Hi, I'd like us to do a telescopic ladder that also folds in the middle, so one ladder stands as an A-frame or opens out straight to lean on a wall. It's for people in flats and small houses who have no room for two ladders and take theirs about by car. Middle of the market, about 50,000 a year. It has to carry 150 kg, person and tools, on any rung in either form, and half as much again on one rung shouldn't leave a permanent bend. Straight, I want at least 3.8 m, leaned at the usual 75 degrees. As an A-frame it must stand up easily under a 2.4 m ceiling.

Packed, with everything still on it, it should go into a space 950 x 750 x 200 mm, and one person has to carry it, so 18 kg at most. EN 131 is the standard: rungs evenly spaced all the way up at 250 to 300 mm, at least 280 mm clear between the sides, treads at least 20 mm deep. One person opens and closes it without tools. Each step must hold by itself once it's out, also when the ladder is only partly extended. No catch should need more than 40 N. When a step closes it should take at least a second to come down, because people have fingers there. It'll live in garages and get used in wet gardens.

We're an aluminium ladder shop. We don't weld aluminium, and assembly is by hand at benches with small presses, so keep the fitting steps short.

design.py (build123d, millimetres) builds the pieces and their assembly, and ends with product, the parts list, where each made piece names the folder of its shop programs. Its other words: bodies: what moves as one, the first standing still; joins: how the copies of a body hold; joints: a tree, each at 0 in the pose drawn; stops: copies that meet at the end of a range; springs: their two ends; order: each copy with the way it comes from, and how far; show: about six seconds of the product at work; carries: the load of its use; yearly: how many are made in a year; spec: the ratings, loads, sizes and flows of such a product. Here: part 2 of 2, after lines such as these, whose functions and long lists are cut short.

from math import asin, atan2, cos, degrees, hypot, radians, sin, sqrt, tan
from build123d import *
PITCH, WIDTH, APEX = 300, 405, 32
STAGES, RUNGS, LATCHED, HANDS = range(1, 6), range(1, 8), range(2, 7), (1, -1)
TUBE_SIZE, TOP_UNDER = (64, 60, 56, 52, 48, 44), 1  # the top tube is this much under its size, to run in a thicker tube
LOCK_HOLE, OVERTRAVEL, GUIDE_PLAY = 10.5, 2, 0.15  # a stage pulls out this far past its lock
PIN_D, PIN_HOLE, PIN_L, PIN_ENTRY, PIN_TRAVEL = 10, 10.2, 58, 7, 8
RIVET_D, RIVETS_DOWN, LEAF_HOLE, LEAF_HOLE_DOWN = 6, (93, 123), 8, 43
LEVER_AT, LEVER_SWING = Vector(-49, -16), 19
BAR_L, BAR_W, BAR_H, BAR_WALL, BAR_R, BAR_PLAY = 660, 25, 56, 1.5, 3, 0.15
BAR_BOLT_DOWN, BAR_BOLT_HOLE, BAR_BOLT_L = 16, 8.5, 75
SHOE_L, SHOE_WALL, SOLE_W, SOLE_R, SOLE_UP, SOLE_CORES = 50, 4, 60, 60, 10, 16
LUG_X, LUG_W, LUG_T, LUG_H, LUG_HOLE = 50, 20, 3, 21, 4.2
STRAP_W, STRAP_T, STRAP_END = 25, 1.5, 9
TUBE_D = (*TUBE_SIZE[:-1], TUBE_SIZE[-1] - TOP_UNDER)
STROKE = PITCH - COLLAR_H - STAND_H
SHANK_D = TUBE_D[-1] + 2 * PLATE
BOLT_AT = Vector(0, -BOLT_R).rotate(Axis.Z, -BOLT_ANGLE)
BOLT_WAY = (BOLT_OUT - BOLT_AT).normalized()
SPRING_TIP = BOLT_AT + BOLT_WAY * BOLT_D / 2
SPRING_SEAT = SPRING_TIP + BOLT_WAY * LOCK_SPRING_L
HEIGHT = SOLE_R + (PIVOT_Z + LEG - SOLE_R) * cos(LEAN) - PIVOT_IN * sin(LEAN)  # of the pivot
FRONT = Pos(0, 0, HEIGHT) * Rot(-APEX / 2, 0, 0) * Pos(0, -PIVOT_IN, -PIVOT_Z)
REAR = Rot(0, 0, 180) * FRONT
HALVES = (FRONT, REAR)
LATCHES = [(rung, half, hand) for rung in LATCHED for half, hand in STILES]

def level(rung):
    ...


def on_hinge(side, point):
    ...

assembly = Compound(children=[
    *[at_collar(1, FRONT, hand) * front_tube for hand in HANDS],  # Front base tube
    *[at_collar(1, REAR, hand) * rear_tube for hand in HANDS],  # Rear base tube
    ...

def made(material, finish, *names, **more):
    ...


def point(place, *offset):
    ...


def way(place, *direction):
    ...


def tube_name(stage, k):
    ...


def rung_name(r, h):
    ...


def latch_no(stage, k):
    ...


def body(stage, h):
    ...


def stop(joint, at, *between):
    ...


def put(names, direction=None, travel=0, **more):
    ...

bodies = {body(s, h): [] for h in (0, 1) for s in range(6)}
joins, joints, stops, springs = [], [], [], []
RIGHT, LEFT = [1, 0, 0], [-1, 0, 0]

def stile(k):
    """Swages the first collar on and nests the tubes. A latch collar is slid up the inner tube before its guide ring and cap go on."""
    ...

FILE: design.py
def ladder_half(h, fittings):
    """Two stiles and their rungs. The joints run up the front half and down the rear."""
    half, sides, (shut, out) = HALVES[h], (2 * h + 1, 2 * h + 2), (STROKE, -OVERTRAVEL) if h else (-STROKE, OVERTRAVEL)
    across, face, k = way(half, 1, 0, 0), way(half, 0, -1, 0), sides[0]
    for r in RUNGS:
        bodies[body(max(r - 2, 0), h)].append(rung_name(r, h))
    for s in STAGES:  # a stage's own pins are drawn back; its caps' ramps ease the tips of the pins below
        after = {f"latch {latch_no(s, n)}": PIN_TRAVEL for n in sides} | {f"latch {latch_no(s - 1, n)}": PIN_ENTRY - (TUBE_D[s - 1] - TUBE_D[s]) / 2 for n in sides if s > 1}
        joints.append({"name": body(s, h), "type": "slide", "on": body(s - 1 + h, h), "moves": body(s - h, h), "at": point(half, 0, 0, level(s + 1)), "axis": way(half, 0, 0, 1),
                       "range": sorted([out, shut]), "after": after, "lifted": True, "holds_by": [f"Lock pin-{latch_no(s, k)}", tube_name(s, k)]})
        stops.extend([stop(body(s, h), out, f"Guide ring {TUBE_SIZE[s]}-{k}", f"Collar {s + 1}-{k}"), stop(body(s, h), shut, f"Collar {s + 2}-{k}", f"Collar {s + 1}-{k}")])
    latches = [latch_no(s, n) for s in STAGES for n in sides]
    steps = [*map(stile, sides), put(f"@stile {k}"), put([rung_name(r, h) for r in RUNGS], across, 46), put(f"@stile {k + 1}", across, 46),
             put([f"{name}-{n}" for name in ("Rung screw", "Slider") for n in latches], face, 32),
             put([name for n in sides for name in (f"Rung screw-{len(LATCHES) + n}", f"Peg screw-{n}")], face, 40)]
    return {"group": ("front half", "rear half")[h], "steps": steps + fittings}


def hinge(n):
    """Of its two lock bolts the first locks, and the second is the lever's pivot."""
    side, words = HANDS[n - 1], ("right", "left")
    inner, outer = [f"Inner shell {word}-{3 - n}" for word in words], [f"Outer shell {word}-{n}" for word in words]
    name, lever, bolts = f"lever {n}", f"Release lever {words[n - 1]}-1", [f"Lock bolt-{n}", f"Lock bolt-{n + 2}"]
    pivot, washer, spring = f"Pivot rivet-{n}", f"Pivot washer-{n}", f"Lock spring-{n}"
    bodies[name] = [lever, *bolts]
    bodies[body(5, 0)] += inner
    bodies[body(5, 1)] += [*outer, pivot, washer, spring]
    joins.extend([[pivot, washer, "stake"], *[[bolt, lever, "stake"] for bolt in bolts]])
    joints.append({"name": name, "type": "hinge", "on": body(5, 1), "moves": name, "at": point(on_hinge(side, LEVER_AT)), "axis": [1, 0, 0], "range": [0, LEVER_SWING]})
    stops.extend(stop(name, at, bolts[0], outer[n - 1]) for at in (0, LEVER_SWING))
    springs.append({"copy": spring, "from": [name, point(on_hinge(side, SPRING_TIP))], "to": [body(5, 1), point(on_hinge(side, SPRING_SEAT))]})
    return [put([washer, lever], [-side, 0, 0], 10), put([pivot, *bolts], [side, 0, 0], 20)]


def pair(name):
    return [f"{name}-1", f"{name}-2"]


for ends, on in (("Foot", "Front base tube"), ("Tube plug", "Rear base tube")):
    joins += [[*two, "press"] for two in zip(pair(ends), pair(on))]
joins += [[name, "Stabiliser-1", "press"] for name in pair("Shoe")]
bodies[body(0, 1)] += ["Stabiliser-1", *pair("Shoe"), *pair("Tube plug"), *pair("Bar bolt"), *pair("Bar nut")]
below = way(FRONT, 0, 0, -1)
order = [
    ladder_half(0, [put("Grip-1", below, 10), put(["Rung screw-25", "Rung screw-26"], below, 25), put("Hook strap-1", [0, -1, 0], 30),
                    put("Loop strap-1", [0, -1, 0], 30), put("Strap rivet-1", LEFT, 10), put("Strap rivet-2", RIGHT, 10)]),
    ladder_half(1, [put("Stabiliser-1", RIGHT, (BAR_L + WIDTH + TUBE_D[0]) / 2 + 1), put(pair("Bar bolt"), way(REAR, 0, 1, 0), 85), put(pair("Bar nut"), way(REAR, 0, -1, 0), 20),
                    put("Shoe-1", RIGHT, SHOE_L), put("Shoe-2", LEFT, SHOE_L)]),
    put("@rear half"), put("@front half", way(on_hinge(1, BOLT_AT), *-BOLT_WAY), 100), *hinge(1), *hinge(2),
]
levers = {"lever 1": LEVER_SWING, "lever 2": LEVER_SWING}
joints.append({"name": "fold", "type": "hinge", "on": body(5, 0), "moves": body(5, 1), "at": [0, 0, HEIGHT], "axis": [1, 0, 0], "range": [-APEX, 180 - APEX],
               "after": levers, "lifted": True, "holds_by": ["Lock bolt-1", "Inner shell right-2"]})
stops += [stop("fold", at, "Lock bolt-1", "Inner shell right-2") for at in (-APEX, 180 - APEX)]
pins = [f"latch {n}" for n in range(1, len(LATCHES) + 1)]
closed = {body(s, h): STROKE if h else -STROKE for h in (0, 1) for s in STAGES}

product = {
    "name": "Folding telescopic ladder, 2 x 7 rungs",
    "yearly": 50000,
    "pieces": {
        **made("aluminium 6061-T6", "aluminium", "Front base tube", "Rear base tube", set=True),
        **made("aluminium 6061-T6", "aluminium", "Tube liner", *[f"Sliding tube {d}" for d in TUBE_SIZE[1:]]),
        **made("aluminium 6063-T6", "aluminium", "Grip rung", "Stabiliser", *[f"Rung {r}" for r in RUNGS]),
        **made("PA6-GF30", "black plastic", "Slider", "Tube plug", *[f"Collar {r}" for r in RUNGS]),
        **made("PP", "white plastic", *[f"Damper cap {d}" for d in TUBE_SIZE[1:]]),
        **made("PA6", "white plastic", *[f"Guide ring {d}" for d in TUBE_SIZE[1:]], flexible=True),
        **made("PP", "black plastic", "Grip"),
        **made("rubber EPDM", "black rubber", "Foot", "Shoe"),
        **made("galvanised steel DX51D", "zinc steel", "Foot plate"),
        **made("fabric", "black fabric", "Loop strap", "Hook strap"),
        **made("structural steel S355", "zinc steel", *[f"{kind} shell {word}" for kind in ("Inner", "Outer") for word in ("right", "left")]),
        **made("mild steel S235", "zinc steel", "Release lever right", "Release lever left"),
        **made("cold-heading steel C10C", "zinc steel", "Lock pin", "Rung peg", "Pivot washer"),
        **made("cold-heading steel C10C", "zinc steel", "Pivot rivet", "Lock bolt", set=True),
        **made("stainless steel 304", "stainless steel", "Pin spring", "Lock spring"),
        "Pin clip": {"bought": "DIN6799 8"},
        "Rung screw": {"bought": "TAPPING 4.2x13"},
        "Peg screw": {"bought": "TAPPING 4.2x38"},
        "Shank rivet": {"bought": f"RIVET {RIVET_D}x{SHANK_D:g}"},
        "Strap rivet": {"bought": f"RIVET 4x{LUG_T + STRAP_T:g}", "finish": "blackened steel"},
        "Bar bolt": {"bought": f"ISO7380 M8x{BAR_BOLT_L}", "finish": "zinc steel"},
        "Bar nut": {"bought": "ISO7040 M8"},
    },
    "bodies": bodies, "joins": joins, "joints": joints, "stops": stops, "springs": springs, "order": order,
    "spec": {"size": [None, None, 2100], "grams": 15800, "loads": [{"on": name, "newtons": 1500, "way": [0, 0, -1]} for name in ("Rung 1-1", "Rung 7-1")]},
    "carries": [{"on": ["Rung 5-1"], "newtons": 1500}],
    "show": [{"move": dict.fromkeys(pins, PIN_TRAVEL), "seconds": 0.3}, {"move": closed, "seconds": 1.5}, {"move": levers, "seconds": 0.3},
             {"move": {"fold": -APEX}, "seconds": 0.8}, {"move": {"fold": 0}, "seconds": 0.8}, {"move": dict.fromkeys(levers, 0), "seconds": 0.3},
             {"move": dict.fromkeys(closed, 0), "seconds": 1.7}, {"move": dict.fromkeys(pins, 0), "seconds": 0.3}],
}
